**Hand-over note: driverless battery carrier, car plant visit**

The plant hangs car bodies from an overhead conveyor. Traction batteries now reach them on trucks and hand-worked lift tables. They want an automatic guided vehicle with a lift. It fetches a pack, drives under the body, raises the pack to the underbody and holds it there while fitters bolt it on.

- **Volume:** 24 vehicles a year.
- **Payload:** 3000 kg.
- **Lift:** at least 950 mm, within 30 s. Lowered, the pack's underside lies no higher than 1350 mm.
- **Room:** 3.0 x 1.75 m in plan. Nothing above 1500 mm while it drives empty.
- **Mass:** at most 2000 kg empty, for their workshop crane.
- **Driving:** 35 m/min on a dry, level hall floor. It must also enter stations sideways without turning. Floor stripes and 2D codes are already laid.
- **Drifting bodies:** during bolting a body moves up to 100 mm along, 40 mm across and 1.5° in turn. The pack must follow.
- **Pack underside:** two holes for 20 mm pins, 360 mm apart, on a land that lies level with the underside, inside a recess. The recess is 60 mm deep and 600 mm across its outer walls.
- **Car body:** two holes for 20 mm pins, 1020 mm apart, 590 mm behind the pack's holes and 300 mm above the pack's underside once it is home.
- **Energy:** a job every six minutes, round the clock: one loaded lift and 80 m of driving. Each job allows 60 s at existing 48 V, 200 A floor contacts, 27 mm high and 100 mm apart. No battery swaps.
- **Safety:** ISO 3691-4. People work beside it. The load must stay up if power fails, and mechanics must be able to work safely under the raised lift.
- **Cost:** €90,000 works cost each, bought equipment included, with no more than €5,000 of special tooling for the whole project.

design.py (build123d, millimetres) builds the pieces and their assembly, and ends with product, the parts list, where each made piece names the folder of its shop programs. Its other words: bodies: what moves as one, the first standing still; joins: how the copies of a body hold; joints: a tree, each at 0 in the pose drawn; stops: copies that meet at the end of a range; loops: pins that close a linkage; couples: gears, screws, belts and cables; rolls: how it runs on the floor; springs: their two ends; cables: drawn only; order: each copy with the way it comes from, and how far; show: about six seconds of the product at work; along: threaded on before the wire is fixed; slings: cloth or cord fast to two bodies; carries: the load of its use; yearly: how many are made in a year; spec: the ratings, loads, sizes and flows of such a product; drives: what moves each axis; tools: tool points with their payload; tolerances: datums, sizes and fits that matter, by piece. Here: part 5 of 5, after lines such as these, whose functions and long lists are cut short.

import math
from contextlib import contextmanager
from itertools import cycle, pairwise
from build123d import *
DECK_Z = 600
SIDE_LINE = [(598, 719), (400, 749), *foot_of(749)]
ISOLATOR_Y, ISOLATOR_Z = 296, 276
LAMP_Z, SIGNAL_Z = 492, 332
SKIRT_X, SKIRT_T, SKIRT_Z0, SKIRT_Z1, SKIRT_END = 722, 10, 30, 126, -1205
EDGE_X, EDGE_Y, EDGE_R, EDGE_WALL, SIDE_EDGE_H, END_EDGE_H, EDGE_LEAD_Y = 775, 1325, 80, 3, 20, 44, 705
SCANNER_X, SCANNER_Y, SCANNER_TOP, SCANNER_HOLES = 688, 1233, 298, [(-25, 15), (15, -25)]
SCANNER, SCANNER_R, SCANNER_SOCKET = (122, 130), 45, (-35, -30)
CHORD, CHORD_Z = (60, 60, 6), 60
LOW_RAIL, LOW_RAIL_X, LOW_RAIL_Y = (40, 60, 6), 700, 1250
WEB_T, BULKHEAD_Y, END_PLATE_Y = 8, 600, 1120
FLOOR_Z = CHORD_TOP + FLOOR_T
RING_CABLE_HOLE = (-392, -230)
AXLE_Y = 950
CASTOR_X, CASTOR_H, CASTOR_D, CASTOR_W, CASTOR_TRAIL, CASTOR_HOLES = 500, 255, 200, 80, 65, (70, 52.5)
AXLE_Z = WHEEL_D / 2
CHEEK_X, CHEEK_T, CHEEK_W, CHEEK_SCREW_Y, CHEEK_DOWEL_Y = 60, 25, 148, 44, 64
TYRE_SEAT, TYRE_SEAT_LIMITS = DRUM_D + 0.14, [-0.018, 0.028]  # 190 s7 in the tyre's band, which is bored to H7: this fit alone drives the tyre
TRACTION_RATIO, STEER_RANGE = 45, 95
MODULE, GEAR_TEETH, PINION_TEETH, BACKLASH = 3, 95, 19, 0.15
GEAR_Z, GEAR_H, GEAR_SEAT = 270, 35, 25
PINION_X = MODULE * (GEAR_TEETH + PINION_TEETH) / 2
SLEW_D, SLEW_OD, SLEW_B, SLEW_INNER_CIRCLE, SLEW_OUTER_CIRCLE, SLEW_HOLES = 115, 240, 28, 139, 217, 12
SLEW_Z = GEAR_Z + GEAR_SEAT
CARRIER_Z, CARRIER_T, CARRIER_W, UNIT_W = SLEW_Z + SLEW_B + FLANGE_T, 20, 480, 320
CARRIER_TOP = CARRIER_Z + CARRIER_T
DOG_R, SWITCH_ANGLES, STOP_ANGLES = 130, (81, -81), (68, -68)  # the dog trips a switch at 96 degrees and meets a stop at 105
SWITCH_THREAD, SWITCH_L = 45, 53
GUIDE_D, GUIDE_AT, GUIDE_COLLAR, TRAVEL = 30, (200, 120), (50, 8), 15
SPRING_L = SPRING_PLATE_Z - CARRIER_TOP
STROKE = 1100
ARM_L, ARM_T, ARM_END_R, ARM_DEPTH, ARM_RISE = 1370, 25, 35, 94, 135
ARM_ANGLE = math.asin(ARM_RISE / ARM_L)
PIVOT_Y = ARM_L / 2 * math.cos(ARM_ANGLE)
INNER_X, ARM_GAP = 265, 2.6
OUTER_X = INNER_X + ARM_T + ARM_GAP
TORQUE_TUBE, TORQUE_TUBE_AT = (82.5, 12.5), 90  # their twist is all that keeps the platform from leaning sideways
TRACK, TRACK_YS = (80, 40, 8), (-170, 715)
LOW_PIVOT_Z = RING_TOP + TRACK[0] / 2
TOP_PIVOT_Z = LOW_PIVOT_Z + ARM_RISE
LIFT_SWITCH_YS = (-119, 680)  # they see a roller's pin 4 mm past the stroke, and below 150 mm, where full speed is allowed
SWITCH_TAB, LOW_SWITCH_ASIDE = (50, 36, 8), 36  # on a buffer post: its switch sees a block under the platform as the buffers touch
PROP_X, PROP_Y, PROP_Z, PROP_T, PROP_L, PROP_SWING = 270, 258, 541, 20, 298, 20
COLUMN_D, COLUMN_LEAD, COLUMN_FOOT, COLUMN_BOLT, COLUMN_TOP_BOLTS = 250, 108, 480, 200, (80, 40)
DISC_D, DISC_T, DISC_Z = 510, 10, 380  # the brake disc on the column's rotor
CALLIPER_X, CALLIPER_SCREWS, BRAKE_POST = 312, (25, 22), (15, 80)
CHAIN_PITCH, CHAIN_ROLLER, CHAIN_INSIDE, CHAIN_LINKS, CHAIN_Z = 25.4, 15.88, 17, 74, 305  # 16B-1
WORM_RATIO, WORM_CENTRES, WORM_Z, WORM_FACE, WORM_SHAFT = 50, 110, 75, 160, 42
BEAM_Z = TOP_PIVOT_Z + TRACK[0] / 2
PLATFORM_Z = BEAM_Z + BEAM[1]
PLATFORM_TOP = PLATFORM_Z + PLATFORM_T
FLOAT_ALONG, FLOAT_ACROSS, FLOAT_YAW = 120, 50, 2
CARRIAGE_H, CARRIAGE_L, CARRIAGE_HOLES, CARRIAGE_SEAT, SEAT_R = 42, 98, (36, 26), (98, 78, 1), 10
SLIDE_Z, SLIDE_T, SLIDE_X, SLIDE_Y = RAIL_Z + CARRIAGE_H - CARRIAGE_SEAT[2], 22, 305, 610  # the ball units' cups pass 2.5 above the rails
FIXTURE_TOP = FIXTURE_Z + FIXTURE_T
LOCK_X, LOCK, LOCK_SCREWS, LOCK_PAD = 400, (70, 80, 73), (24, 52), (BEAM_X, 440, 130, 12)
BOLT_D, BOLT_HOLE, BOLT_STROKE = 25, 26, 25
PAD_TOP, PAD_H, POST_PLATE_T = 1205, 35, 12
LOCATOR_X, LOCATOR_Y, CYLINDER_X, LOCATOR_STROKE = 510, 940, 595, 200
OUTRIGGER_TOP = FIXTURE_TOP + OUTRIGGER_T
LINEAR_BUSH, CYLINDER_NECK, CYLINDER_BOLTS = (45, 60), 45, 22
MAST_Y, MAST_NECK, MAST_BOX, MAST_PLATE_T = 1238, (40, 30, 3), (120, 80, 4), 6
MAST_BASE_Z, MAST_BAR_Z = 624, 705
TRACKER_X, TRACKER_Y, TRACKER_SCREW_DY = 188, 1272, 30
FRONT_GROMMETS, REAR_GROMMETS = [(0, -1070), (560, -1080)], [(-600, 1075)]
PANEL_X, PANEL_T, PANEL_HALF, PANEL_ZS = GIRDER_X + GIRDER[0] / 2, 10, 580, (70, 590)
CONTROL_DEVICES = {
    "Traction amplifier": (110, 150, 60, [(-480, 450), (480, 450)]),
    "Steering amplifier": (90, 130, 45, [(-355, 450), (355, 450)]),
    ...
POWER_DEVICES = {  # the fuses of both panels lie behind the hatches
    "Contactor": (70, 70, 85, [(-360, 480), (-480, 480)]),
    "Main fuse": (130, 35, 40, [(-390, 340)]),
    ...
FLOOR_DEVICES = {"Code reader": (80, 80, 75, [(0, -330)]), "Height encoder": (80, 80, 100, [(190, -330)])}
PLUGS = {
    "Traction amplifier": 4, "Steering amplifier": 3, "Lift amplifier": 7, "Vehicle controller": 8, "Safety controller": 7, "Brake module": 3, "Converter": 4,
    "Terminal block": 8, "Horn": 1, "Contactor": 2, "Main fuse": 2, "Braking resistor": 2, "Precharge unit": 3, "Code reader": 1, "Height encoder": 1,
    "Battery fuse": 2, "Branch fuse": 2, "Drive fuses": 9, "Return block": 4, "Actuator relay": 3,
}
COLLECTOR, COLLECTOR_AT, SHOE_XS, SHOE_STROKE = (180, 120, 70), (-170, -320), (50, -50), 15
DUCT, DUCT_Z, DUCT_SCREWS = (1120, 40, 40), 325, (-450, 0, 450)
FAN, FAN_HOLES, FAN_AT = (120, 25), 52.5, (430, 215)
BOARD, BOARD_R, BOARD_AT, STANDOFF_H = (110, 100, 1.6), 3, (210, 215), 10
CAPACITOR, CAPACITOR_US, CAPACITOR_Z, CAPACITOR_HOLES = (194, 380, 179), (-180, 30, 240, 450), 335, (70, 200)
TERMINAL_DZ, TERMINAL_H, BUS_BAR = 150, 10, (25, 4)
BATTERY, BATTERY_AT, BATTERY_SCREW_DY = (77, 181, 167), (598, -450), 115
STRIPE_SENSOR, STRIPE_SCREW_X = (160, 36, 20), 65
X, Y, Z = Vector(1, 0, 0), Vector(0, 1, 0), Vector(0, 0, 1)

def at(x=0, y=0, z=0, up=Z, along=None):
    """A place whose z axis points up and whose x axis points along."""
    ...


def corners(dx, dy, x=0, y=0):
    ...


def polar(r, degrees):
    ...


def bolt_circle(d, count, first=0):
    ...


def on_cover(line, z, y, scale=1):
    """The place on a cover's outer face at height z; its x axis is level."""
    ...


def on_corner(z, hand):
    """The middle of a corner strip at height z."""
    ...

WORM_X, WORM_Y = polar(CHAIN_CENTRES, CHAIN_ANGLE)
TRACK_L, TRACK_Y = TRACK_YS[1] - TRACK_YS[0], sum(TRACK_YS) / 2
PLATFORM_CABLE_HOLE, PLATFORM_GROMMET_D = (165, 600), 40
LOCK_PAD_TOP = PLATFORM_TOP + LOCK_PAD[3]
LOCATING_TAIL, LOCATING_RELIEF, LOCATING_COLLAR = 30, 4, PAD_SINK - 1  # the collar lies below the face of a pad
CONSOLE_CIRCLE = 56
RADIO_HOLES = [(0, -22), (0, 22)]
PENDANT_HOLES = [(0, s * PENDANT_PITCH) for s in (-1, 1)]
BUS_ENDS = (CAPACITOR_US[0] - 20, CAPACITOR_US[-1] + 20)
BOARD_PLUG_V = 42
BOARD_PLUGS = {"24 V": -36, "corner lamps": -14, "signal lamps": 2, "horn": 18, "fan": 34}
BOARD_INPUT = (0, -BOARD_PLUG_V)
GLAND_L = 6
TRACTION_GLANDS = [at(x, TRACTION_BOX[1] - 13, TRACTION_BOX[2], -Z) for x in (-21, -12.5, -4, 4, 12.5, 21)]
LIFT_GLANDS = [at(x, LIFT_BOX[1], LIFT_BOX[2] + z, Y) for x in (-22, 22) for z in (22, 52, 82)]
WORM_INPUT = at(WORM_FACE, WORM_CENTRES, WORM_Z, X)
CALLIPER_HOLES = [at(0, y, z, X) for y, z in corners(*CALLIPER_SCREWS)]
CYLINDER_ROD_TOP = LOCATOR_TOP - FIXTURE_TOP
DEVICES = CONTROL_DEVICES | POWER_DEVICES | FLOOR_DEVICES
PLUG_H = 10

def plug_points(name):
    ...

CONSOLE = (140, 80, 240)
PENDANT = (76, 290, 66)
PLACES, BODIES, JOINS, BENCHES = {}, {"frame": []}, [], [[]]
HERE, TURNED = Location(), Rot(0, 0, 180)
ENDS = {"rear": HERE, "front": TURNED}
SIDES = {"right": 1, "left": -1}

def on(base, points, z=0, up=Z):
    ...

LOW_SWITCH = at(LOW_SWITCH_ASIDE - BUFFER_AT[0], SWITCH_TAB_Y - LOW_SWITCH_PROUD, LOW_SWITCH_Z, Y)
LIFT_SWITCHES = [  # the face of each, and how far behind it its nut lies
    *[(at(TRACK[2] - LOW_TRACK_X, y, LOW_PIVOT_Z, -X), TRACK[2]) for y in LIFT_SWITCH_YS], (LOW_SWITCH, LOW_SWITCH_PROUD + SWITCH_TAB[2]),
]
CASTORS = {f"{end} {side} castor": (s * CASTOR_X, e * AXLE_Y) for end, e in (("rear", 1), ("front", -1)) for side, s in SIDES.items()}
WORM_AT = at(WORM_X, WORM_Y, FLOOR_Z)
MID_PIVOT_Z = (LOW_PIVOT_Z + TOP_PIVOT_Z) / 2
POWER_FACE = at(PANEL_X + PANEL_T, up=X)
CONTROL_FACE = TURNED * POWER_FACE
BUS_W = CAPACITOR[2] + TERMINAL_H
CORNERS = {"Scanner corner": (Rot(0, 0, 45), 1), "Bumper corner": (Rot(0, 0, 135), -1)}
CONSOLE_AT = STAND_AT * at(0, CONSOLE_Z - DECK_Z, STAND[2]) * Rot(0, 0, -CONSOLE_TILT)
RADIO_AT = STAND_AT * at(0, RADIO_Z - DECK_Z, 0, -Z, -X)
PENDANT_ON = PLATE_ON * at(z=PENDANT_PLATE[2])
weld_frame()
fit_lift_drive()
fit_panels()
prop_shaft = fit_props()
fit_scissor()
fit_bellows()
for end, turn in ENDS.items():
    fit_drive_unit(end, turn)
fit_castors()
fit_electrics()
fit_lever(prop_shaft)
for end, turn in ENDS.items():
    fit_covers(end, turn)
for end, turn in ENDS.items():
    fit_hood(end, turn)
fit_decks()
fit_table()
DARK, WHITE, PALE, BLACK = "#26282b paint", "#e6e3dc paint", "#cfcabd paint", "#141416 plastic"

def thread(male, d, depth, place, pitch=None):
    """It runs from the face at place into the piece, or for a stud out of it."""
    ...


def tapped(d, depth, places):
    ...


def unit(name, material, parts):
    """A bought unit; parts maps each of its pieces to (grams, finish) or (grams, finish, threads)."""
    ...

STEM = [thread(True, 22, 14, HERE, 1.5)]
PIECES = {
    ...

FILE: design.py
    **unit("spring-applied disc brake calliper 24 V 30 W, 4 kN at a 10 mm disc", "steel", {"Lift calliper": (11000, "#3c5a86 paint", tapped(10, 20, CALLIPER_HOLES))}),
    **unit("sprocket 16B-1, 25 teeth, bore 42 with keyway", "steel", {"Drive sprocket": (5000, "blackened steel")}),
    **unit("roller chain 16B-1, 74 links", "steel", {"Chain": (5100, "blackened steel")}),
    **unit("lift-table bellows, side section 1570 with two corners, 275 closed, 1600 open", "fabric", {"Side bellows": (2100, "#101113 fabric")}),
    **unit("lift-table bellows, end section 820, 275 closed, 1600 open", "fabric", {"End bellows": (1050, "#101113 fabric")}),
    **unit("polyester webbing 40 wide, red", "fabric", {"Bellows strap": (50, "#8c1a22 fabric")}),
    **unit("flanged composite bush 30 x 34 x 26", "steel", {"Pivot bush": (46, "bronze")}),
    **unit("wrapped composite bush 30 x 34 x 30", "steel", {"Guide bush": (45, "steel")}),
    **unit("cellular polyurethane buffer 40 x 40, stud M8", "foam", {"Table buffer": (60, "#c8b070 plastic", [thread(True, 8, 20, HERE)])}),
    **unit("spring-extended locking bolt 25 with solenoid 24 V 40 W, stroke 25, 20 kN across, with two position switches", "steel", {
        "Table lock": (2900, BLACK), "Lock bolt": (260, "steel")}),
    **unit("rubber buffer 30 x 30, stud M8", "rubber", {"Buffer": (53, "black rubber", [thread(True, 8, 20, HERE)])}),

    **unit("profile rail size 30 x 380 with flanged ball carriage", "steel", {
        "Profile rail": (1700, "steel"), "Carriage": (1090, "steel", tapped(10, 16, on(HERE, corners(*CARRIAGE_HOLES), CARRIAGE_H)))}),
    **unit("ball transfer unit 45, press-in, 6 kN", "steel", {"Ball unit": (501, "zinc steel"), "Transfer ball": (372, "steel")}),
    **unit("flanged linear plain bush 30, long, with two composite liners", "steel", {"Linear bush": (955, "blackened steel")}),
    **unit("electric cylinder 24 V 60 W, lead screw, stroke 200, 1 kN, with holding brake, driver and end switches", "aluminium", {
        "Locator cylinder": (2700, BLACK, tapped(5, 14, on(HERE, corners(CYLINDER_BOLTS, CYLINDER_BOLTS), 0))),
        "Cylinder rod": (800, "steel", tapped(12, 22, [at(z=CYLINDER_ROD_TOP)]))}),
    **unit("servo amplifier 48 V 40 A, peak 80 A, with safe torque off and safe speed", "aluminium", {"Traction amplifier": (1100, "aluminium")}),
    **unit("servo amplifier 48 V 12 A, peak 25 A, with safe torque off and safe position", "aluminium", {"Steering amplifier": (550, "aluminium")}),
    **unit("servo amplifier 48 V 100 A, peak 200 A, with safe torque off and safe speed", "aluminium", {"Lift amplifier": (2300, "aluminium")}),
    **unit("navigation controller 24 V 25 W with gyro and CAN", "aluminium", {"Vehicle controller": (1500, "#55595e paint")}),
    **unit("safety controller 24 V 8 W, two channels, with speed and position monitor", "PC", {"Safety controller": (850, "#e0b020 plastic")}),
    **unit("safe brake module 24 V, four two-pole outputs of 2 A with read-back and fast switch-off", "PC", {"Brake module": (350, "#e0b020 plastic")}),
    **unit("safety relay 24 V 10 A, two force-guided contacts in series, four fused outputs", "PC", {"Actuator relay": (300, "#e0b020 plastic")}),
    **unit("covered fuse distributor 80 V with return bar and fuses of 125, 50, 50, 50, 16 and 16 A", "PA6", {"Drive fuses": (750, BLACK)}),
    **unit("covered distribution block 80 V 250 A, four ways", "PA6", {"Return block": (220, BLACK)}),
    **unit("snap-on insulating cover for a 25 x 4 bus bar, 690 long", "PVC", {"Bus cover": (120, "#d86a14 plastic")}),
    **unit("DC converter 48 V to 24 V 20 A with battery backup", "aluminium", {"Converter": (1200, "aluminium")}),
    **unit("fused terminal block 24 V 20 A, ten ways", "PA6", {"Terminal block": (300, "#8c9096 plastic")}),
    **unit("horn 24 V 3 W", "ABS", {"Horn": (180, BLACK)}),
    **unit("DC contactor 48 V 200 A, coil 24 V 3 W, with mirror contact", "PA6", {"Contactor": (480, BLACK)}),
    **unit("fuse 200 A 80 V in a covered holder", "PA6", {"Main fuse": (190, BLACK)}),
    **unit("fuse 20 A 80 V in a covered holder", "PA6", {"Branch fuse": (60, BLACK)}),
    **unit("battery fuse 25 A 32 V in a covered holder", "PA6", {"Battery fuse": (60, BLACK)}),
    **unit("braking resistor 1 ohm 300 W with chopper, discharge input and thermal switch", "aluminium", {"Braking resistor": (750, "aluminium")}),
    **unit("precharge unit 48 V 5 A with fuse and relay, coil 24 V 2 W", "aluminium", {"Precharge unit": (260, "aluminium")}),
    **unit("2D code reader 24 V 4 W", "aluminium", {"Code reader": (420, "#55595e paint")}),
    **unit("safe draw-wire encoder 24 V 1 W, 2000 mm", "aluminium", {"Height encoder": (750, "aluminium")}),
    **unit("optical stripe sensor 24 V 3 W", "aluminium", {"Stripe sensor": (210, BLACK)}),
    **unit("supercapacitor module 48 V 165 F with balancing and thermistor", "aluminium", {
        "Capacitor": (13500, "aluminium", tapped(8, 16, [at(0, s * TERMINAL_DZ, BUS_W) for s in (-1, 1)]))}),
    **unit("sealed lead battery 12 V 18 Ah", "ABS", {"Battery": (5400, "#3a3d42 plastic")}),
    **unit("floor current collector 48 V 200 A, two sprung shoes of 15 mm stroke, with charging contactor", "PA6", {"Collector": (2100, BLACK), "Collector shoe": (650, "copper")}),
    **unit("slotted wiring duct 40 x 40", "PVC", {"Duct": (380, "#8c9096 plastic")}),
    **unit("fan 120 x 25, 24 V 4 W", "PBT-GF30", {"Fan frame": (102, BLACK), "Fan rotor": (70, BLACK)}),
    **unit("safety laser scanner 24 V 8 W, 270 degrees", "aluminium", {
        "Scanner": (1700, "#d8d4bc paint", tapped(6, 12, on(HERE, SCANNER_HOLES))), "Scanner window": (400, "#0b0b0e plastic"), "Scanner display": (20, "#a8983c plastic")}),
    **unit("white LED indicator lamp 86, 24 V 2 W", "PC", {"Corner lamp": (70, "#3a3d42 plastic", STEM), "Corner lens": (35, "#c4ccd0 plastic")}),
    **unit("green LED signal lamp 92 x 150, 24 V 6 W", "PC", {"Signal lamp": (90, "#9aa0a0 plastic", STEM), "Signal lens": (80, "#19e0a0 plastic")}),
    **unit("emergency stop button 60, two opening contacts 24 V 2 A", "PA6", {
        "Stop button": (30, "#d8d4cc plastic", STEM), "Stop head": (35, "#b01820 plastic"), "Stop contacts": (30, BLACK)}),
    **unit("rotary battery isolator switch 48 V 200 A", "PA6", {
        "Isolator": (70, "#3a3d42 plastic", STEM), "Isolator knob": (25, "#b8bcc0 plastic"), "Isolator contacts": (260, BLACK)}),
    **unit("safety edge 55 x 44, 1700 long with two corners, 24 V", "rubber", {"End edge": (2000, "black rubber")}),
    **unit("safety edge 43 x 20, 2371 long, 24 V", "rubber", {"Side edge": (1100, "black rubber")}),
    **unit("tracking sensor 24 V 5 W", "aluminium", {
        "Tracker": (1500, WHITE, tapped(6, 12, on(HERE, [(0, s * TRACKER_SCREW_DY) for s in (-1, 1)], 0, -Z))), "Tracker lens": (20, "#0b0b0e plastic")}),
    **unit("operator console 24 V 10 W with screen and stop button", "aluminium", {
        "Console": (2300, WHITE, tapped(6, 12, on(HERE, bolt_circle(CONSOLE_CIRCLE, 2), 0, -Z))), "Console screen": (150, "#aeb4b8 plastic"), "Console stop": (25, "#b01820 plastic")}),
    **unit("radio client 24 V 6 W with aerial", "aluminium", {"Radio": (900, WHITE, tapped(6, 12, on(HERE, RADIO_HOLES, 0, -Z)))}),
    **unit("pendant station 24 V with five buttons and a stop button", "PC", {
        "Pendant": (620, PALE, tapped(6, 12, on(HERE, PENDANT_HOLES, 0, -Z))), "Pendant key": (8, "#3a3d42 plastic"), "Pendant stop": (25, "#b01820 plastic")}),
}
PIECES["Locating pin"]["threads"] = [thread(True, 12, LOCATING_TAIL - LOCATING_RELIEF, at(z=-LOCATING_RELIEF))]
PIECES["Big cap"]["threads"] = tapped(12, POST_PLATE_T, [at(z=POST_PLATE_T)])
PIECES["Locator rod"]["threads"] = tapped(12, 20, [HERE])
PIECES["Carrier plate"]["threads"] = [thread(False, 12, CARRIER_T, place, 1) for place in on(HERE, [polar(DOG_R, a) for a in SWITCH_ANGLES], CARRIER_T)]
PIECES["Switch track"]["threads"] = [thread(False, 12, TRACK[2], at(0, y - TRACK_Y, 0, -X), 1) for y in LIFT_SWITCH_YS]
PIECES["Switch tab"]["threads"] = [thread(False, 12, SWITCH_TAB[2], at(LOW_SWITCH_ASIDE - SWITCH_TAB[0] / 2, 0, SWITCH_TAB[2]), 1)]


# ---------------------------------------------------------------- how it moves


def joint(name, kind, base, moves, point, axis, limits=None, **more):
    return {"name": name, "type": kind, "on": base, "moves": moves, "at": list(point), "axis": list(axis), **({"range": limits} if limits else {}), **more}


def couple(follows, drive, between, **more):
    return {"follows": follows, "drive": drive, "between": between, **more}


# The table floats once the centring pins have left their funnels and both bolts are drawn
FREED = {"after": {"lift": 200, "right lock": BOLT_STROKE, "left lock": BOLT_STROKE}, "holds_by": ["Lock bolt-1", "Fixture plate-1"]}
JOINTS = [
    joint("lift", "slide", "frame", "platform", (0, 0, PLATFORM_Z), Z, [0, STROKE]),
    # The column is one tube that grows turn by turn
    joint("middle band", "slide", "frame", "middle band", (0, 0, DECK_Z), Z, [0, math.ceil(STROKE * 2 / 3)]),
    joint("lower band", "slide", "frame", "lower band", (0, 0, DECK_Z), Z, [0, math.ceil(STROKE / 3)]),
    joint("column rotor", "hinge", "frame", "column rotor", (0, 0, CHAIN_Z), Z),
    joint("sprocket", "hinge", "frame", "sprocket", (WORM_X, WORM_Y, CHAIN_Z), Z),
    joint("lift rotor", "hinge", "frame", "lift rotor", (WORM_AT * WORM_INPUT).position, X),
    joint("inner arms", "hinge", "frame", "inner arms", (0, -PIVOT_Y, LOW_PIVOT_Z), X),
    joint("outer arms", "hinge", "inner arms", "outer arms", (0, 0, MID_PIVOT_Z), X),
    joint("float along", "slide", "platform", "slide", (0, 0, SLIDE_Z), Y, [-FLOAT_ALONG, FLOAT_ALONG], **FREED),
    joint("float across", "slide", "slide", "shoe", (0, 0, SLIDE_Z), X, [-FLOAT_ACROSS, FLOAT_ACROSS], **FREED),
    joint("float yaw", "hinge", "shoe", "fixture", (0, 0, SLIDE_Z + SLIDE_T / 2), Z, [-FLOAT_YAW, FLOAT_YAW], **FREED),
    joint("service prop", "hinge", "frame", "service prop", (0, PROP_Y, PROP_Z), -X, [0, PROP_SWING], after={"lift": STROKE}, holds_by="hand"),
]
COUPLES = [
    couple("middle band", "lift", ["Column middle band-1", "Column head-1"], ratio=2 / 3, unit=True),
    couple("lower band", "middle band", ["Column lower band-1", "Column middle band-1"], ratio=1 / 2, unit=True),
    couple("column rotor", "lower band", ["Column rotor-1", "Column lower band-1"], ratio=3 * 360 / COLUMN_LEAD, unit=True),
    couple("sprocket", "column rotor", ["Drive sprocket-1", "Column rotor-1"], belt="Chain-1"),
    couple("lift rotor", "sprocket", ["Worm-1", "Worm wheel-1"], ratio=WORM_RATIO, unit=True),
]
# One turn of the motor lifts 1 mm: its 12.7 N m give 37 kN through worm (0.64), chain (0.97) and column (0.75).
# Neither worm nor column locks itself. Two spring-applied brakes each hold the 35 kN: the motor's, and behind the chain the calliper, with 950 N m against 600.
DRIVES = [{"joint": "lift", "by": ["Lift motor-1", "Lift rotor-1"], "rated": 37000, "peak": 50000, "speed": 50, "brake": True}]
STOPS = [
    {"joint": "float along", "at": FLOAT_ALONG, "between": ["Slide plate-1", "Table buffer-1"]},
    {"joint": "float along", "at": -FLOAT_ALONG, "between": ["Slide plate-1", "Table buffer-3"]},
    {"joint": "service prop", "at": 0, "between": ["Service prop-1", "Stop block-1"]},
    {"joint": "service prop", "at": PROP_SWING, "between": ["Service prop-1", "Lift ring-1"]},
    *[{"joint": "float across", "at": s * FLOAT_ACROSS, "between": ["Slide shoe-1", "Slide plate-1"]} for s in (-1, 1)],
    *[{"joint": "float yaw", "at": s * FLOAT_YAW, "between": ["Float pin-2", "Slide plate-1"]} for s in (-1, 1)],
]
SPRINGS, WHEELS = [], []
for k, (end, turn) in enumerate(ENDS.items(), 1):
    base = turn * at(y=AXLE_Y)
    axle = (base * at(z=AXLE_Z)).position
    JOINTS += [
        joint(f"{end} suspension", "slide", "frame", f"{end} carrier", (base * at(z=CARRIER_Z)).position, Z, [-TRAVEL, TRAVEL], holds_by="load"),
        joint(f"{end} steering", "hinge", f"{end} carrier", f"{end} fork", (base * at(z=SLEW_Z + SLEW_B / 2)).position, Z, [-STEER_RANGE, STEER_RANGE]),
        joint(f"{end} pinion", "hinge", f"{end} carrier", f"{end} pinion", (base * at(PINION_X, 0, CARRIER_TOP)).position, Z),
        joint(f"{end} wheel", "hinge", f"{end} fork", f"{end} wheel", axle, X),
        joint(f"{end} rotor", "hinge", f"{end} fork", f"{end} rotor", axle, X),
    ]
    COUPLES += [
        couple(f"{end} pinion", f"{end} steering", [f"Pinion-{k}", f"Ring gear-{k}"], ratio=-GEAR_TEETH / PINION_TEETH),
        couple(f"{end} rotor", f"{end} wheel", [f"Hub sun-{k}", f"Hub output-{k}"], ratio=TRACTION_RATIO, unit=True),
    ]
    DRIVES += [
        {"joint": f"{end} steering", "by": [f"Steering motor-{k}", f"Steering output-{k}"], "rated": 215, "peak": 430, "speed": 45},
        # The brakes lock no wheel: they stop the laden vehicle at 0.76 m/s2, which the scissor bears sideways
        {"joint": f"{end} wheel", "by": [f"Traction motor-{k}", f"Traction rotor-{k}"], "rated": 196, "peak": 392, "speed": 400, "brake": True},
    ]
    first = 4 * k - 3
    STOPS += [
        {"joint": f"{end} suspension", "at": TRAVEL, "between": [f"Guide sleeve-{first}", f"Guide shaft-{first}"]},
        {"joint": f"{end} suspension", "at": -TRAVEL, "between": [f"Guide sleeve-{first}", f"Retainer-{2 * first}"]},
    ]
    SPRINGS += [
        {"copy": f"Suspension spring-{n}", "from": [f"{end} carrier", list(place.position)], "to": ["frame", list(place.position + Z * SPRING_L)]}
        for n, place in enumerate(on(base, corners(*GUIDE_AT), CARRIER_TOP), first)
    ]
    WHEELS.append([f"{end} wheel", f"Tyre-{k}"])
for k, (name, (x, y)) in enumerate(CASTORS.items(), 1):
    JOINTS += [
        joint(name, "hinge", "frame", name, (x, y, CASTOR_H - 24), Z),
        joint(name + " wheel", "hinge", name, name + " wheel", (x, y + CASTOR_TRAIL, CASTOR_D / 2), X),
    ]
    WHEELS.append([name + " wheel", f"Castor wheel-{k}"])
for k, (side, s) in enumerate(SIDES.items(), 1):
    JOINTS += [
        joint(f"{side} locator", "slide", "fixture", f"{side} locator", (s * LOCATOR_X, LOCATOR_Y, OUTRIGGER_TOP), Z, [0, LOCATOR_STROKE]),
        joint(f"{side} lock", "slide", "platform", f"{side} lock", (s * LOCK_X, 0, LOCK_PAD_TOP + LOCK[2]), -Z, [0, BOLT_STROKE]),
        joint(f"{side} collector shoe", "slide", "frame", f"{side} collector shoe", (COLLECTOR_AT[0] + s * SHOE_XS[0], COLLECTOR_AT[1], CHORD_Z), Z, [0, SHOE_STROKE], holds_by="load"),
        joint(f"{side} inner roller", "hinge", "inner arms", f"{side} inner roller", (s * (INNER_X - ARM_T / 2), PIVOT_Y, TOP_PIVOT_Z), X),
        joint(f"{side} outer roller", "hinge", "outer arms", f"{side} outer roller", (s * (OUTER_X + 1.5 * ARM_T), PIVOT_Y, LOW_PIVOT_Z), X),
    ]
    DRIVES += [
        {"joint": f"{side} locator", "by": [f"Locator cylinder-{k}", f"Cylinder rod-{k}"], "rated": 1000, "peak": 1500, "speed": 40, "brake": True},
        {"joint": f"{side} lock", "by": [f"Table lock-{k}", f"Lock bolt-{k}"], "rated": 60, "peak": 100, "speed": 100},
    ]
    STOPS += [{"joint": f"{side} collector shoe", "at": z, "between": [f"Collector shoe-{k}", "Collector-1"]} for z in (0, SHOE_STROKE)]


# ---------------------------------------------------------------- cables

ORANGE, RED, GREY, YELLOW, RUBBER = "#d86a14 plastic", "#b01820 plastic", "#9a9a96 plastic", "#e0b020 plastic", "black rubber"
MOTOR_CORES = (ORANGE, ORANGE, ORANGE, "#7aa82a plastic", GREY, YELLOW)  # three phases, earth, encoder and brake
LOOP_R = 21  # of the loops round the scissor's pivots


def cable(d, finish, *route):
    """It runs through corner points, rounded to over three diameters; a body's name holds for the points after it, and an axis is a point with its heading."""
    body, stops, headings = "frame", [], {}
    for item in route:
        if isinstance(item, str):
            body = item
        elif isinstance(item, Axis):
            headings[len(stops)] = item.direction
            stops.append((body, item.position))
        elif not stops or (Vector(item) - stops[-1][1]).length > 1:
            stops.append((body, Vector(item)))
    legs = [b - a for (_, a), (_, b) in pairwise(stops)]
    room = [leg.length * (0.9 if k in (0, len(legs) - 1) else 0.49) for k, leg in enumerate(legs)]
    through = [(*stops[0], legs[0])]
    for k, (body, corner) in enumerate(stops[1:-1]):
        setback = min(3.3 * d * math.tan(math.radians(legs[k].get_angle(legs[k + 1])) / 2), room[k], room[k + 1])
        sides = [(-setback, legs[k]), (setback, legs[k + 1])] if setback > 1 else [(0, legs[k])]
        if k + 1 in headings:
            sides = [(0, headings[k + 1])]
        through += [(body, corner + leg.normalized() * s, leg) for s, leg in sides]
    through.append((*stops[-1], legs[-1]))
    return {"d": d, "finish": finish, "through": [[body, [round(c, 1) for c in point], [round(c, 3) for c in leg.normalized()]] for body, point, leg in through]}


def spot(place, x=0, y=0, z=0):
    return (place * Pos(x, y, z)).position


def plug(name, k, copy=0, shift=0):
    """The face of a device's plug; shift picks one of its poles."""
    face = CONTROL_FACE if name in CONTROL_DEVICES else POWER_FACE if name in POWER_DEVICES else at(z=FLOOR_Z)
    (u, v), (du, dv) = DEVICES[name][3][copy], plug_points(name)[k]
    return spot(face, u + du + shift, v + dv, DEVICES[name][2] + PLUG_H)


def board_plug(name, shift=0):
    return spot(CONTROL_FACE, BOARD_AT[0] + BOARD_PLUGS[name] + shift, BOARD_AT[1] + BOARD_PLUG_V, STANDOFF_H + BOARD[2] + 12)


def lane(start, x, z, y):
    """Out of a plug in a side bay, and along the vehicle."""
    return [start, (x, start.Y, start.Z), (x, start.Y, z), (x, y, z)]


def link(d, finish, a, b, x):
    """From plug to plug in front of a panel."""
    return cable(d, finish, a, (x, a.Y, a.Z), (x, b.Y, b.Z), b)


def ducted(a, b, k):
    """From plug to plug through the duct, as its k-th cable."""
    z, x = DUCT_Z + 7 * (k % 5) - 14, -PANEL_X - PANEL_T - 13 - 7 * (k // 5)
    a, b = ([*lane(p, min(p.X - 25, x - 45), z, p.Y), (x, p.Y, z)] for p in (a, b))
    return cable(5, GREY, *a, *b[::-1])


def across(d, finish, a, b, x, z, y, left=None):
    """From the right bay to the left one, behind a bulkhead."""
    return cable(d, finish, *lane(a, x, z, y), *lane(b, left or -x, z, y)[::-1])


def arm_point(x, s, up, inner):
    """A point beside a scissor arm, s along it from its hinge."""
    z, slope = (LOW_PIVOT_Z, ARM_ANGLE) if inner else (TOP_PIVOT_Z, -ARM_ANGLE)
    return (x, -PIVOT_Y + s * math.cos(slope), z + s * math.sin(slope) + up)


def round_pivot(x, y, z, sense, *angles):
    """Points of a loop about one of the scissor's pivots; sense and angles count from +y toward +z."""
    return [Axis(Vector(x, y, z) + (0, *polar(LOOP_R, a)), (0, *polar(1, a + sense * 90))) for a in angles]


def along_scissor(x):
    """From under the deck to the platform, round the outside of three pivots: each loop is longest with the lift down, and slackens as it rises."""
    near, far, tube = x - 30, x - 80, TORQUE_TUBE[0] / 2 + 6
    return [
        (near, -655, 492), (near, -PIVOT_Y - LOOP_R, 492), *round_pivot(near, -PIVOT_Y, LOW_PIVOT_Z, -1, 180),
        "inner arms", *round_pivot(near, -PIVOT_Y, LOW_PIVOT_Z, -1, 110), arm_point(near, TORQUE_TUBE_AT, tube + 4, True), arm_point(x, 200, 10, True), arm_point(x, 540, -15, True),
        arm_point(near, 640, -LOOP_R, True), *round_pivot(near, 0, MID_PIVOT_Z, 1, -84, -66),
        "outer arms", *round_pivot(near, 0, MID_PIVOT_Z, 1, 66, 84), arm_point(near, 640, 15, False), arm_point(x, 540, 3, False), arm_point(x, 330, 0, False),
        arm_point(far, 190, -tube, False), arm_point(far, TORQUE_TUBE_AT, -tube - 4, False), *round_pivot(far, -PIVOT_Y, TOP_PIVOT_Z, -1, 246, 210),
        "platform", *round_pivot(far, -PIVOT_Y, TOP_PIVOT_Z, -1, 135, 100), arm_point(far, TORQUE_TUBE_AT, tube + 1, False),
    ]


def end_cables(end, turn, e):
    """To one drive unit, and to the lamps and sensors at that end."""
    copy, base, carrier, fork = (1 - e) // 2, turn * at(y=AXLE_Y), f"{end} carrier", f"{end} fork"
    cables = []
    plugs = [*(plug("Traction amplifier", 2, copy, 6 * k - 9) for k in range(4)), plug("Traction amplifier", 3, copy), plug("Brake module", 2, 0, 4 * e)]
    for k, (d, finish, start, gland) in enumerate(zip((6, 6, 6, 6, 7, 5), MOTOR_CORES, plugs, TRACTION_GLANDS)):
        x, y, z = gland.position.Z + CHEEK_X + CHEEK_T - GLAND_L, gland.position.X, gland.position.Y + AXLE_Z
        high, out, under = 535 + 8 * k, e * (742 + 8 * k), GEAR_Z - 7
        loop = [spot(base, *polar(75, a), high) for a in (180, 135, 90, 45)]  # it winds up as the wheel steers: 130 degrees to the metre
        cables.append(cable(
            d, finish, *lane(start, -500 - 8 * k, 470, out), (loop[0].X, out, 470), (loop[0].X, out, high), *loop, spot(base, 70, y, high), spot(base, 0, y, high),
            fork, spot(base, 0, y, under), spot(base, CHEEK_X + 8, y, under), spot(base, x - 24, y, z), spot(base, x, y, z)))
    socket = spot(base, 70, 0, CARRIER_TOP + 175)
    cables.append(cable(8, ORANGE, *lane(plug("Steering amplifier", 2, copy), -536, 455, e * 730), (socket.X, e * 730, 455), (socket.X, e * 730, socket.Z),
                        carrier, socket, spot(base, PINION_X - 44, 0, socket.Z)))
    for k, s in enumerate((-1, 1)):  # the steering's end switches
        riser, switch = spot(base, -60 - 20 * k, 30 * s, 505), polar(DOG_R, s * SWITCH_ANGLES[0])
        cables.append(cable(4, GREY, *lane(plug("Steering amplifier", 1, copy, 5 * s), -552, 440 - 8 * k, e * 720), (riser.X, e * 720, 440 - 8 * k), (riser.X, e * 720, riser.Z), riser,
                            carrier, (riser.X, riser.Y, 415), spot(base, *switch, 415), spot(base, *switch, GEAR_Z + GEAR_H + 10 + SWITCH_L)))
    for k, (corner, hand) in enumerate(CORNERS.values()):
        for n, z in enumerate((LAMP_Z, SIGNAL_Z)):
            place, stop = turn * corner * on_corner(z, hand), n and end == "rear"
            start = plug("Safety controller", 0, 0, 8 * k - 4) if stop else board_plug(("corner lamps", "signal lamps")[n], 4 * k - 2)
            x, high, y, behind = -572 - 16 * k, 498 - 12 * n, e * (1150 + 10 * k), spot(place, z=-85)
            cables.append(cable(5, GREY, *lane(start, x, high, y), (behind.X - 30 * math.copysign(1, behind.X), y, high), behind, spot(place, z=-47 if stop else -30)))
    socket = spot(turn, SCANNER_X + SCANNER_SOCKET[0], SCANNER_Y + SCANNER_SOCKET[1], SCANNER_TOP - 4)
    cables.append(cable(7, YELLOW, *lane(plug("Safety controller", 1, 0, 4 * e), -604, 445, socket.Y), (socket.X, socket.Y, 445), socket))
    low = CHORD_Z - 10
    cables.append(cable(5, GREY, *lane(plug("Vehicle controller", 1 + copy), -572, 432, e * 1205), (-290, e * 1205, 432), (-290, e * 1205, low), (-290, e * LOW_RAIL_Y, low),
                        (-STRIPE_SENSOR[0] / 2, e * LOW_RAIL_Y, low)))
    cables.append(cable(4, RUBBER, *lane(plug("Safety controller", 2, 0, 6 * e), -588, 432, e * 1190), (-400, e * 1190, 432), (-400, e * 1190, low),
                        (-400, e * (LOW_RAIL_Y + LOW_RAIL[0] / 2), low)))
    x, y, low = e * 665, e * EDGE_LEAD_Y, SKIRT_Z0 + SIDE_EDGE_H / 2
    cables.append(cable(4, RUBBER, *lane(plug("Safety controller", 2, 0, 2 * e), -596, 430, y), (x, y, 430), (x, y, low), (e * (SKIRT_X + SKIRT_T), y, low)))
    return cables


def lift_cables():
    cables = []
    plugs = [*(plug("Lift amplifier", 3 + k) for k in range(4)), plug("Lift amplifier", 2, 0, 5), plug("Brake module", 1, 0, -4)]
    for k, (d, finish, start, gland) in enumerate(zip((11, 11, 11, 9, 7, 5), MOTOR_CORES, plugs, LIFT_GLANDS)):
        socket, high, y = spot(WORM_AT * WORM_INPUT * gland, z=GLAND_L), 488 - 20 * (k // 3), 668 + 13 * (k % 3)
        cables.append(cable(d, finish, *lane(start, -552 - 13 * (k % 3), high, y), (socket.X, y, high), (socket.X, socket.Y, high), socket))
    socket = spot(at(CALLIPER_X, 0, DISC_Z), -42, -70, 75)
    cables.append(cable(5, YELLOW, *lane(plug("Brake module", 1, 0, 4), -552, 484, -630), (225, -630, 484), (225, -300, 484), socket - Y * 100, socket))
    for k, (name, start) in enumerate(zip(FLOOR_DEVICES, (plug("Vehicle controller", 3), plug("Safety controller", 5, 0, 4)))):
        socket, y = plug(name, 0), -BULKHEAD_Y - 28
        cables.append(cable(6, GREY, *lane(start, -500 - 16 * k, 430, y - 10 * k), (-200, y - 10 * k, 430), (-200, y - 10 * k, 280 + 15 * k),
                            (-200, -520, 280 + 15 * k), (socket.X, -440, 280 + 15 * k), (socket.X, socket.Y, 280 + 15 * k), socket))
    x, y = COLLECTOR_AT  # the coil of the charging contactor
    cables.append(cable(5, GREY, *lane(plug("Vehicle controller", 4, 0, 7), -532, 430, -650), (x, -650, 430), (x, -650, 250), (x, -500, 250), (x, -500, 95), (x, y - COLLECTOR[1] / 2, 95)))
    x, y = FLOOR_DEVICES["Height encoder"][3][0]
    cables.append(cable(1, "steel", (x, y + 15, FLOOR_Z + FLOOR_DEVICES["Height encoder"][2]), "platform", (x, y + 15, PLATFORM_Z)))  # the draw wire
    for k, (face, _) in enumerate(LIFT_SWITCHES):
        (x, y, z), high, hole = spot(face, z=SWITCH_L), LOW_PIVOT_Z + 50 + 5 * k, Vector(RING_CABLE_HOLE) + polar(3, 120 * k)
        if face is LOW_SWITCH:  # round the back of its post
            last = [(-410, y + 30, high), (-385, y + 30, z), (x, y + 30, z)]
        else:
            last = [(-410, y - 50, high), (x - 6, y - 25, z + 10), (x - 6, y, z)]
        cables.append(cable(4, GREY, *lane(plug("Safety controller", 6, 0, 5 * k - 5), -500 - 10 * k, 560, hole.Y), hole + Z * 560, hole + Z * high,
                            (-410, hole.Y + 40, high), *last, (x, y, z)))
    for k, (i, j) in enumerate(corners(5, 5)):  # along the scissor: two to the locks, and two to the locators
        x, under, s = INNER_X - 4 - 7 * k, BEAM_Z - 13 - j, math.copysign(1, i)
        hole, lock = Vector(*PLATFORM_CABLE_HOLE) + (i, j), Vector(s * (LOCK_X - LOCK[0] / 2), 0, LOCK_PAD_TOP + 16)
        if j < 0:
            top = [(hole.X, hole.Y, PLATFORM_TOP + 22), (hole.X, 110, PLATFORM_TOP + 22), (s * 325, 110, PLATFORM_TOP + 22), (s * 325, 0, lock.Z), lock]
        else:
            top = [(hole.X, hole.Y, PLATFORM_TOP + 22), (hole.X, 700, PLATFORM_TOP + 22), (s * 150, 760, PLATFORM_TOP + 22), (s * 150, 850, PLATFORM_TOP + 22),
                   "fixture", (s * 230, 975, 760), (s * 350, 975, 760), (s * 420, 950, FIXTURE_TOP - 5),  # it hangs in a loop behind the platform, for the table's float
                   (s * (LOCATOR_X - 30), LOCATOR_Y - 62, FIXTURE_TOP - 5), (s * (CYLINDER_X - 30), LOCATOR_Y - 62, FIXTURE_TOP - 5),
                   (s * CYLINDER_X, LOCATOR_Y - 62, FIXTURE_TOP - 110), (s * CYLINDER_X, LOCATOR_Y - 29, FIXTURE_TOP - 110)]
        cables.append(cable(
            6, RUBBER, *lane(plug("Actuator relay", 1 + (j > 0), 0, i), -520 - 8 * k, 492, -655), *along_scissor(x), (hole.X, -500, under), (hole.X, hole.Y, under), *top))
    return cables


def deck_cables():
    cables, (x0, y0), (x1, y1), (x2, y2) = [], *FRONT_GROMMETS, *REAR_GROMMETS
    for s in (-1, 1):
        gland = Vector(s * TRACKER_X, 131 - TRACKER_Y, MAST_BAR_Z + MAST_PLATE_T + 70)
        cables.append(cable(7, PALE, *lane(plug("Vehicle controller", 6, 0, 5 * s), -604, 470 + 5 * s, -640), (120 + 5 * s, -640, 470 + 5 * s), (120 + 5 * s, -640, 560),
                            (120 + 5 * s, y0, 560), (x0 + 5 * s, y0, 560), (x0 + 5 * s, y0, 680), (s * 110, y0 - 20, gland.Z), gland + Y * 40, gland))
    for s, socket, near in ((-1, spot(CONSOLE_AT, 0, -CONSOLE[1] / 2, 60), spot(CONSOLE_AT, 0, -CONSOLE[1] / 2 - 40, 60)), (1, spot(RADIO_AT, 0, -56, 30), spot(RADIO_AT, 0, -95, 30))):
        cables.append(cable(6, GREY, *lane(plug("Vehicle controller", 7, 0, 5 * s), -612, 452 + 5 * s, -685), (x1 + 5 * s, -685, 452 + 5 * s), (x1 + 5 * s, y1, 452 + 5 * s),
                            (x1 + 5 * s, y1, 640), *([] if s < 0 else [(near.X, y1 - 20, near.Z)]), near, socket))
    cables.append(cable(5, GREY, *lane(plug("Safety controller", 4, 0, 4), -612, 438, -685), (x1, -685, 438), (x1, y1 + 7, 438), (x1, y1 + 7, 640),  # the console's stop button
                        spot(CONSOLE_AT, 0, -CONSOLE[1] / 2 - 40, 80), spot(CONSOLE_AT, 0, -CONSOLE[1] / 2, 80)))
    cables.append(cable(7, GREY, *lane(plug("Safety controller", 3, 0, 4), -596, 470, y2), (x2, y2, 530), (x2, y2, 640), spot(PENDANT_ON, 0, -PENDANT[1] / 2 - 45, 30),
                        spot(PENDANT_ON, 0, -PENDANT[1] / 2, 30)))
    return cables


def supply_cables():
    plus, minus = (spot(POWER_FACE, BUS_ENDS[0], CAPACITOR_Z + s * TERMINAL_DZ, BUS_W + BUS_BAR[1]) for s in (1, -1))
    switch = on_cover(SIDE_LINE, ISOLATOR_Z, ISOLATOR_Y)
    main, reserve = ([spot(turn * switch, s * 18, 0, -78) for s in (-1, 1)] for turn in (HERE, TURNED))
    poles = [[spot(turn * at(*BATTERY_AT, CHORD_Z), -28, s * 70, BATTERY[2] + 10) for s in (-1, 1)] for turn in (HERE, TURNED)]
    fuse, branch, first = ([plug(name, k) for k in (1, 0)] for name in ("Main fuse", "Branch fuse", "Contactor"))  # in, and out
    second, monitors = [plug("Contactor", k, 1) for k in (1, 0)], [spot(POWER_FACE, u, CAPACITOR_Z + 45, CAPACITOR[2]) for u in CAPACITOR_US]
    returns, ways, cell_fuse = ([plug(name, k) for k in range(PLUGS[name])] for name in ("Return block", "Drive fuses", "Battery fuse"))
    over = lambda pole, x: [pole, pole + Z * 45, (x, pole.Y, pole.Z + 45)]
    cables = [
        cable(13, RED, plus, (plus.X, fuse[0].Y, plus.Z), (plus.X, fuse[0].Y, fuse[0].Z), fuse[0]),
        cable(13, RUBBER, minus, (minus.X, returns[3].Y + 30, minus.Z), (minus.X - 40, returns[3].Y, returns[3].Z), returns[3]),
        cable(13, RED, *lane(fuse[1], 612, fuse[1].Z, 150), (612, main[0].Y, main[0].Z), main[0]),
        cable(13, RED, *lane(first[0], 595, first[0].Z, main[1].Y), (595, main[1].Y, main[1].Z), main[1]),
        link(13, RED, first[1], second[0], 520),
        across(13, RED, second[1], ways[0], 615, second[1].Z, 665, -500),
        across(13, RUBBER, returns[2], ways[1], 635, 440, 650, -520),
        link(7, RED, first[0] + Y * 8, branch[0], 540),
        across(6, RED, branch[1], plug("Converter", 0), 555, 425, -675),
        across(6, RUBBER, returns[1], plug("Converter", 1), 495, 220, -625),
        across(11, RED, plug("Braking resistor", 0), ways[2], 475, 200, -690, -510),
        across(4, GREY, plug("Braking resistor", 1), plug("Vehicle controller", 4, 0, -7), 460, 165, -630, -495),  # discharge input and thermal switch
        *[link(4, GREY, a + Y * 10, b - Y * 10, 575) for a, b in pairwise(monitors)],
        across(4, GREY, monitors[-1] + Y * 10, plug("Vehicle controller", 3, 0, 7), 590, 425, 700),
        *[across(5, YELLOW, socket, plug("Safety controller", 5, 0, -2 - 2 * k), 570 + 8 * k, 491, -618)  # coils and mirror contacts
          for k, socket in enumerate((first[1] - Y * 10, second[0] + Y * 10, plug("Precharge unit", 0)))],
        link(5, RED, plug("Precharge unit", 2), first[1] + Y * 10, 495),
        link(5, RED, plug("Precharge unit", 1), second[1] - Y * 10, 495),
        cable(5, RED, *over(poles[1][0], -480), (-480, cell_fuse[0].Y, cell_fuse[0].Z), cell_fuse[0]),
        cable(5, RED, *lane(cell_fuse[1], -548, reserve[1].Z, reserve[1].Y), reserve[1]),
        cable(5, RED, reserve[0], *lane(plug("Converter", 2), -556, reserve[0].Z, reserve[0].Y)[::-1]),
        cable(5, RUBBER, *over(poles[1][1], -535), (-535, 300, 205), (-535, -640, 205), (545, -640, 205), (545, -570, 205), *over(poles[0][0], 545)[::-1]),
        cable(5, RUBBER, *over(poles[0][1], 520), (520, -440, 165), (520, -670, 165), *lane(plug("Converter", 2, 0, 10), -525, 165, -670)[::-1]),
        link(7, RED, plug("Converter", 3), plug("Terminal block", 0), -470),
        *[link(13, finish, ways[5 + k], plug("Lift amplifier", k), -530) for k, finish in enumerate((RED, RUBBER))],
        *[link(d, RED, ways[k], plug(f"{kind} amplifier", 0, copy), x)  # two cores of the 48 V bus to each
          for k, d, kind, copy, x in ((3, 12, "Traction", 0, -495), (4, 8, "Steering", 0, -480), (7, 8, "Steering", 1, -505), (8, 12, "Traction", 1, -518))],
    ]
    for k, (finish, socket) in enumerate(((RED, fuse[1] - Y * 13), (RUBBER, returns[0]))):  # charging
        x, z, bay = COLLECTOR_AT[0] + 120 * k - 60, 178 + 36 * k, 532 - 20 * k
        cables.append(cable(13, finish, (x, COLLECTOR_AT[1] - COLLECTOR[1] / 2, 80), (x, -480, 80), (x, -480, z), (x, -655, z), (bay, -655, z), (bay, -560, z), (bay, socket.Y, socket.Z), socket))
    chain = [("Traction amplifier", 0), ("Steering amplifier", 0), ("Lift amplifier", 0), ("Steering amplifier", 1), ("Traction amplifier", 1)]
    signals = [plug(name, 2, copy, -5) if name == "Lift amplifier" else plug(name, 1, copy) for name, copy in chain]
    fed = [plug("Vehicle controller", 0, 0, 6), plug("Safety controller", 1), board_plug("24 V"), plug("Brake module", 0, 0, -4), plug("Actuator relay", 0, 0, -5)]
    pairs = [
        *pairwise(signals), (plug("Vehicle controller", 0), signals[2]), (plug("Safety controller", 3, 0, -4), signals[3]),  # CAN; safe torque off, speeds and angles
        *[(plug("Terminal block", 1 + k), socket) for k, socket in enumerate(fed)],
        (plug("Safety controller", 4, 0, -4), plug("Brake module", 0, 0, 4)), (plug("Safety controller", 4), plug("Actuator relay", 0)),
        (plug("Vehicle controller", 5), plug("Actuator relay", 0, 0, 5)), (board_plug("horn"), plug("Horn", 0)),
        (board_plug("fan"), spot(CONTROL_FACE, FAN_AT[0] - 40, FAN_AT[1] + 54, FAN[1])),
        (spot(CONTROL_FACE, BOARD_AT[0] + BOARD_INPUT[0], BOARD_AT[1] + BOARD_INPUT[1], STANDOFF_H + BOARD[2] + 9), plug("Vehicle controller", 0, 0, -6)),
    ]
    return cables + [ducted(a, b, k) for k, (a, b) in enumerate(pairs)]

# Rails
#   48 V store: four 165 F modules on covered bus bars, charged at 200 A by the floor collector; 200 A fuse, right isolator; 35 mm2 single cores.
#   48 V drives: through both contactors in series to the drive fuses; 100 A while lifting, 70 A while driving, 200 A peak. The precharge unit bridges
#   only the second contactor, by a relay of its own, so a stop leaves the bus dead. Lift 125 A on 35 mm2, traction and braking resistor 50 A on 6 mm2,
#   steering 16 A on 2.5 mm2. For service the braking resistor discharges the store.
#   24 V control: 20 A converter, fed by a 20 A fuse ahead of the contactors, and backed by two 12 V 18 Ah batteries through a 25 A fuse and the left
#   isolator; fused terminal block.
#   24 V actuators: from the terminal block through both contacts of the actuator relay; 8.5 A at most.
# Loads
#   Lift motor, 90 A: lift amplifier; three 25 mm2 single cores, earth and encoder cable into its terminal box.
#   Traction motors, 36 A: traction amplifiers; three 6 mm2 single cores, earth and encoder cable each, through a slack loop and the steering bearing.
#   Steering motors, 10 A: steering amplifiers, 8 mm hybrid cables with the encoders; two end switches each on the same amplifiers.
#   Three motor brakes and the lift's calliper, 1.3 A at most each: the brake module, by yellow cables of their own. It opens both poles and reads them back.
#   Locator cylinders, 2.5 A each, and table locks, 1.7 A each: the actuator relay, by four black cables along the scissor. These also carry the vehicle
#   controller's commands, and the bolts' switches back to the safety controller.
#   Lamps, horn and fan: the output board, commanded by the vehicle controller.
#   Stripe sensors, code reader, trackers, console, radio, charging contactor and the modules' monitors: the vehicle controller.
#   Scanners, safety edges, the stop buttons of the rear corners, console and pendant, the three lift switches, the height encoder, and from the amplifiers
#   the safe speeds and steering angles: the safety controller, on two channels. Above 150 mm of lift, or with a bolt drawn, it allows only 0.1 m/s and
#   0.3 m/s2. At a stop, or if height and lift motor disagree, it drops both contactors, the precharge and the actuator relay, takes the amplifiers'
#   torque off and cuts the brakes, which close by their springs.
# A lead with its return, or with its signal cores, is drawn as one cable, and plugs and ties are left out
CABLES = [*supply_cables(), *lift_cables(), *deck_cables(), *end_cables("rear", HERE, 1), *end_cables("front", TURNED, -1)]

product = {
    "name": "Battery assembly AGV carrier",
    "yearly": 24,
    "pieces": PIECES,
    "bodies": BODIES,
    "joins": JOINS,
    "joints": JOINTS,
    "stops": STOPS,
    "loops": [
        {"between": ["outer arms", "platform"], "at": [0, -PIVOT_Y, TOP_PIVOT_Z], "axis": [1, 0, 0]},
        {"between": ["frame", "right outer roller"], "type": "slot", "at": [OUTER_X + 1.5 * ARM_T, PIVOT_Y, LOW_PIVOT_Z], "axis": [1, 0, 0], "along": [0, 1, 0]},
        {"between": ["platform", "right inner roller"], "type": "slot", "at": [INNER_X - ARM_T / 2, PIVOT_Y, TOP_PIVOT_Z], "axis": [1, 0, 0], "along": [0, 1, 0]},
    ],
    "couples": COUPLES,
    "drives": DRIVES,
    "springs": SPRINGS,
    "slings": [[name, "frame", "platform"] for name in BODIES["frame"] if "bellows" in name.lower()],
    "rolls": {"along": [0, -1, 0], "wheels": WHEELS},
    "cables": CABLES,
    "order": BENCHES[0],
    "tolerances": {"Wheel drum": {"features": [{"at": [TYRE_SEAT / 2, 0, 0], "size": TYRE_SEAT_LIMITS}]}},
    "tools": [{"on": "Fixture plate-1", "at": [0, 0, PAD_TOP], "payload_kg": 3000}],
    "carries": [{"on": ["Front pad-1", "Front pad-2", "Rear pad-1", "Rear pad-2"], "newtons": 29400}],
    "spec": {"grams": 1700000, "volts": 48, "watts": 8300},
    "show": [
        {"move": {"front steering": 90, "rear steering": 90}, "seconds": 0.7},
        {"move": {"front steering": 0, "rear steering": 0}, "seconds": 0.6},
        {"move": {"roll": 900}, "seconds": 1.4},
        {"move": {"right locator": LOCATOR_STROKE, "left locator": LOCATOR_STROKE, "lift": 700}, "seconds": 1.4},
        {"move": {"right lock": BOLT_STROKE, "left lock": BOLT_STROKE}, "seconds": 0.3},
        {"move": {"float along": 100, "float across": 25, "float yaw": 1}, "seconds": 0.8},
        {"move": {"lift": STROKE}, "seconds": 1},
    ],
}
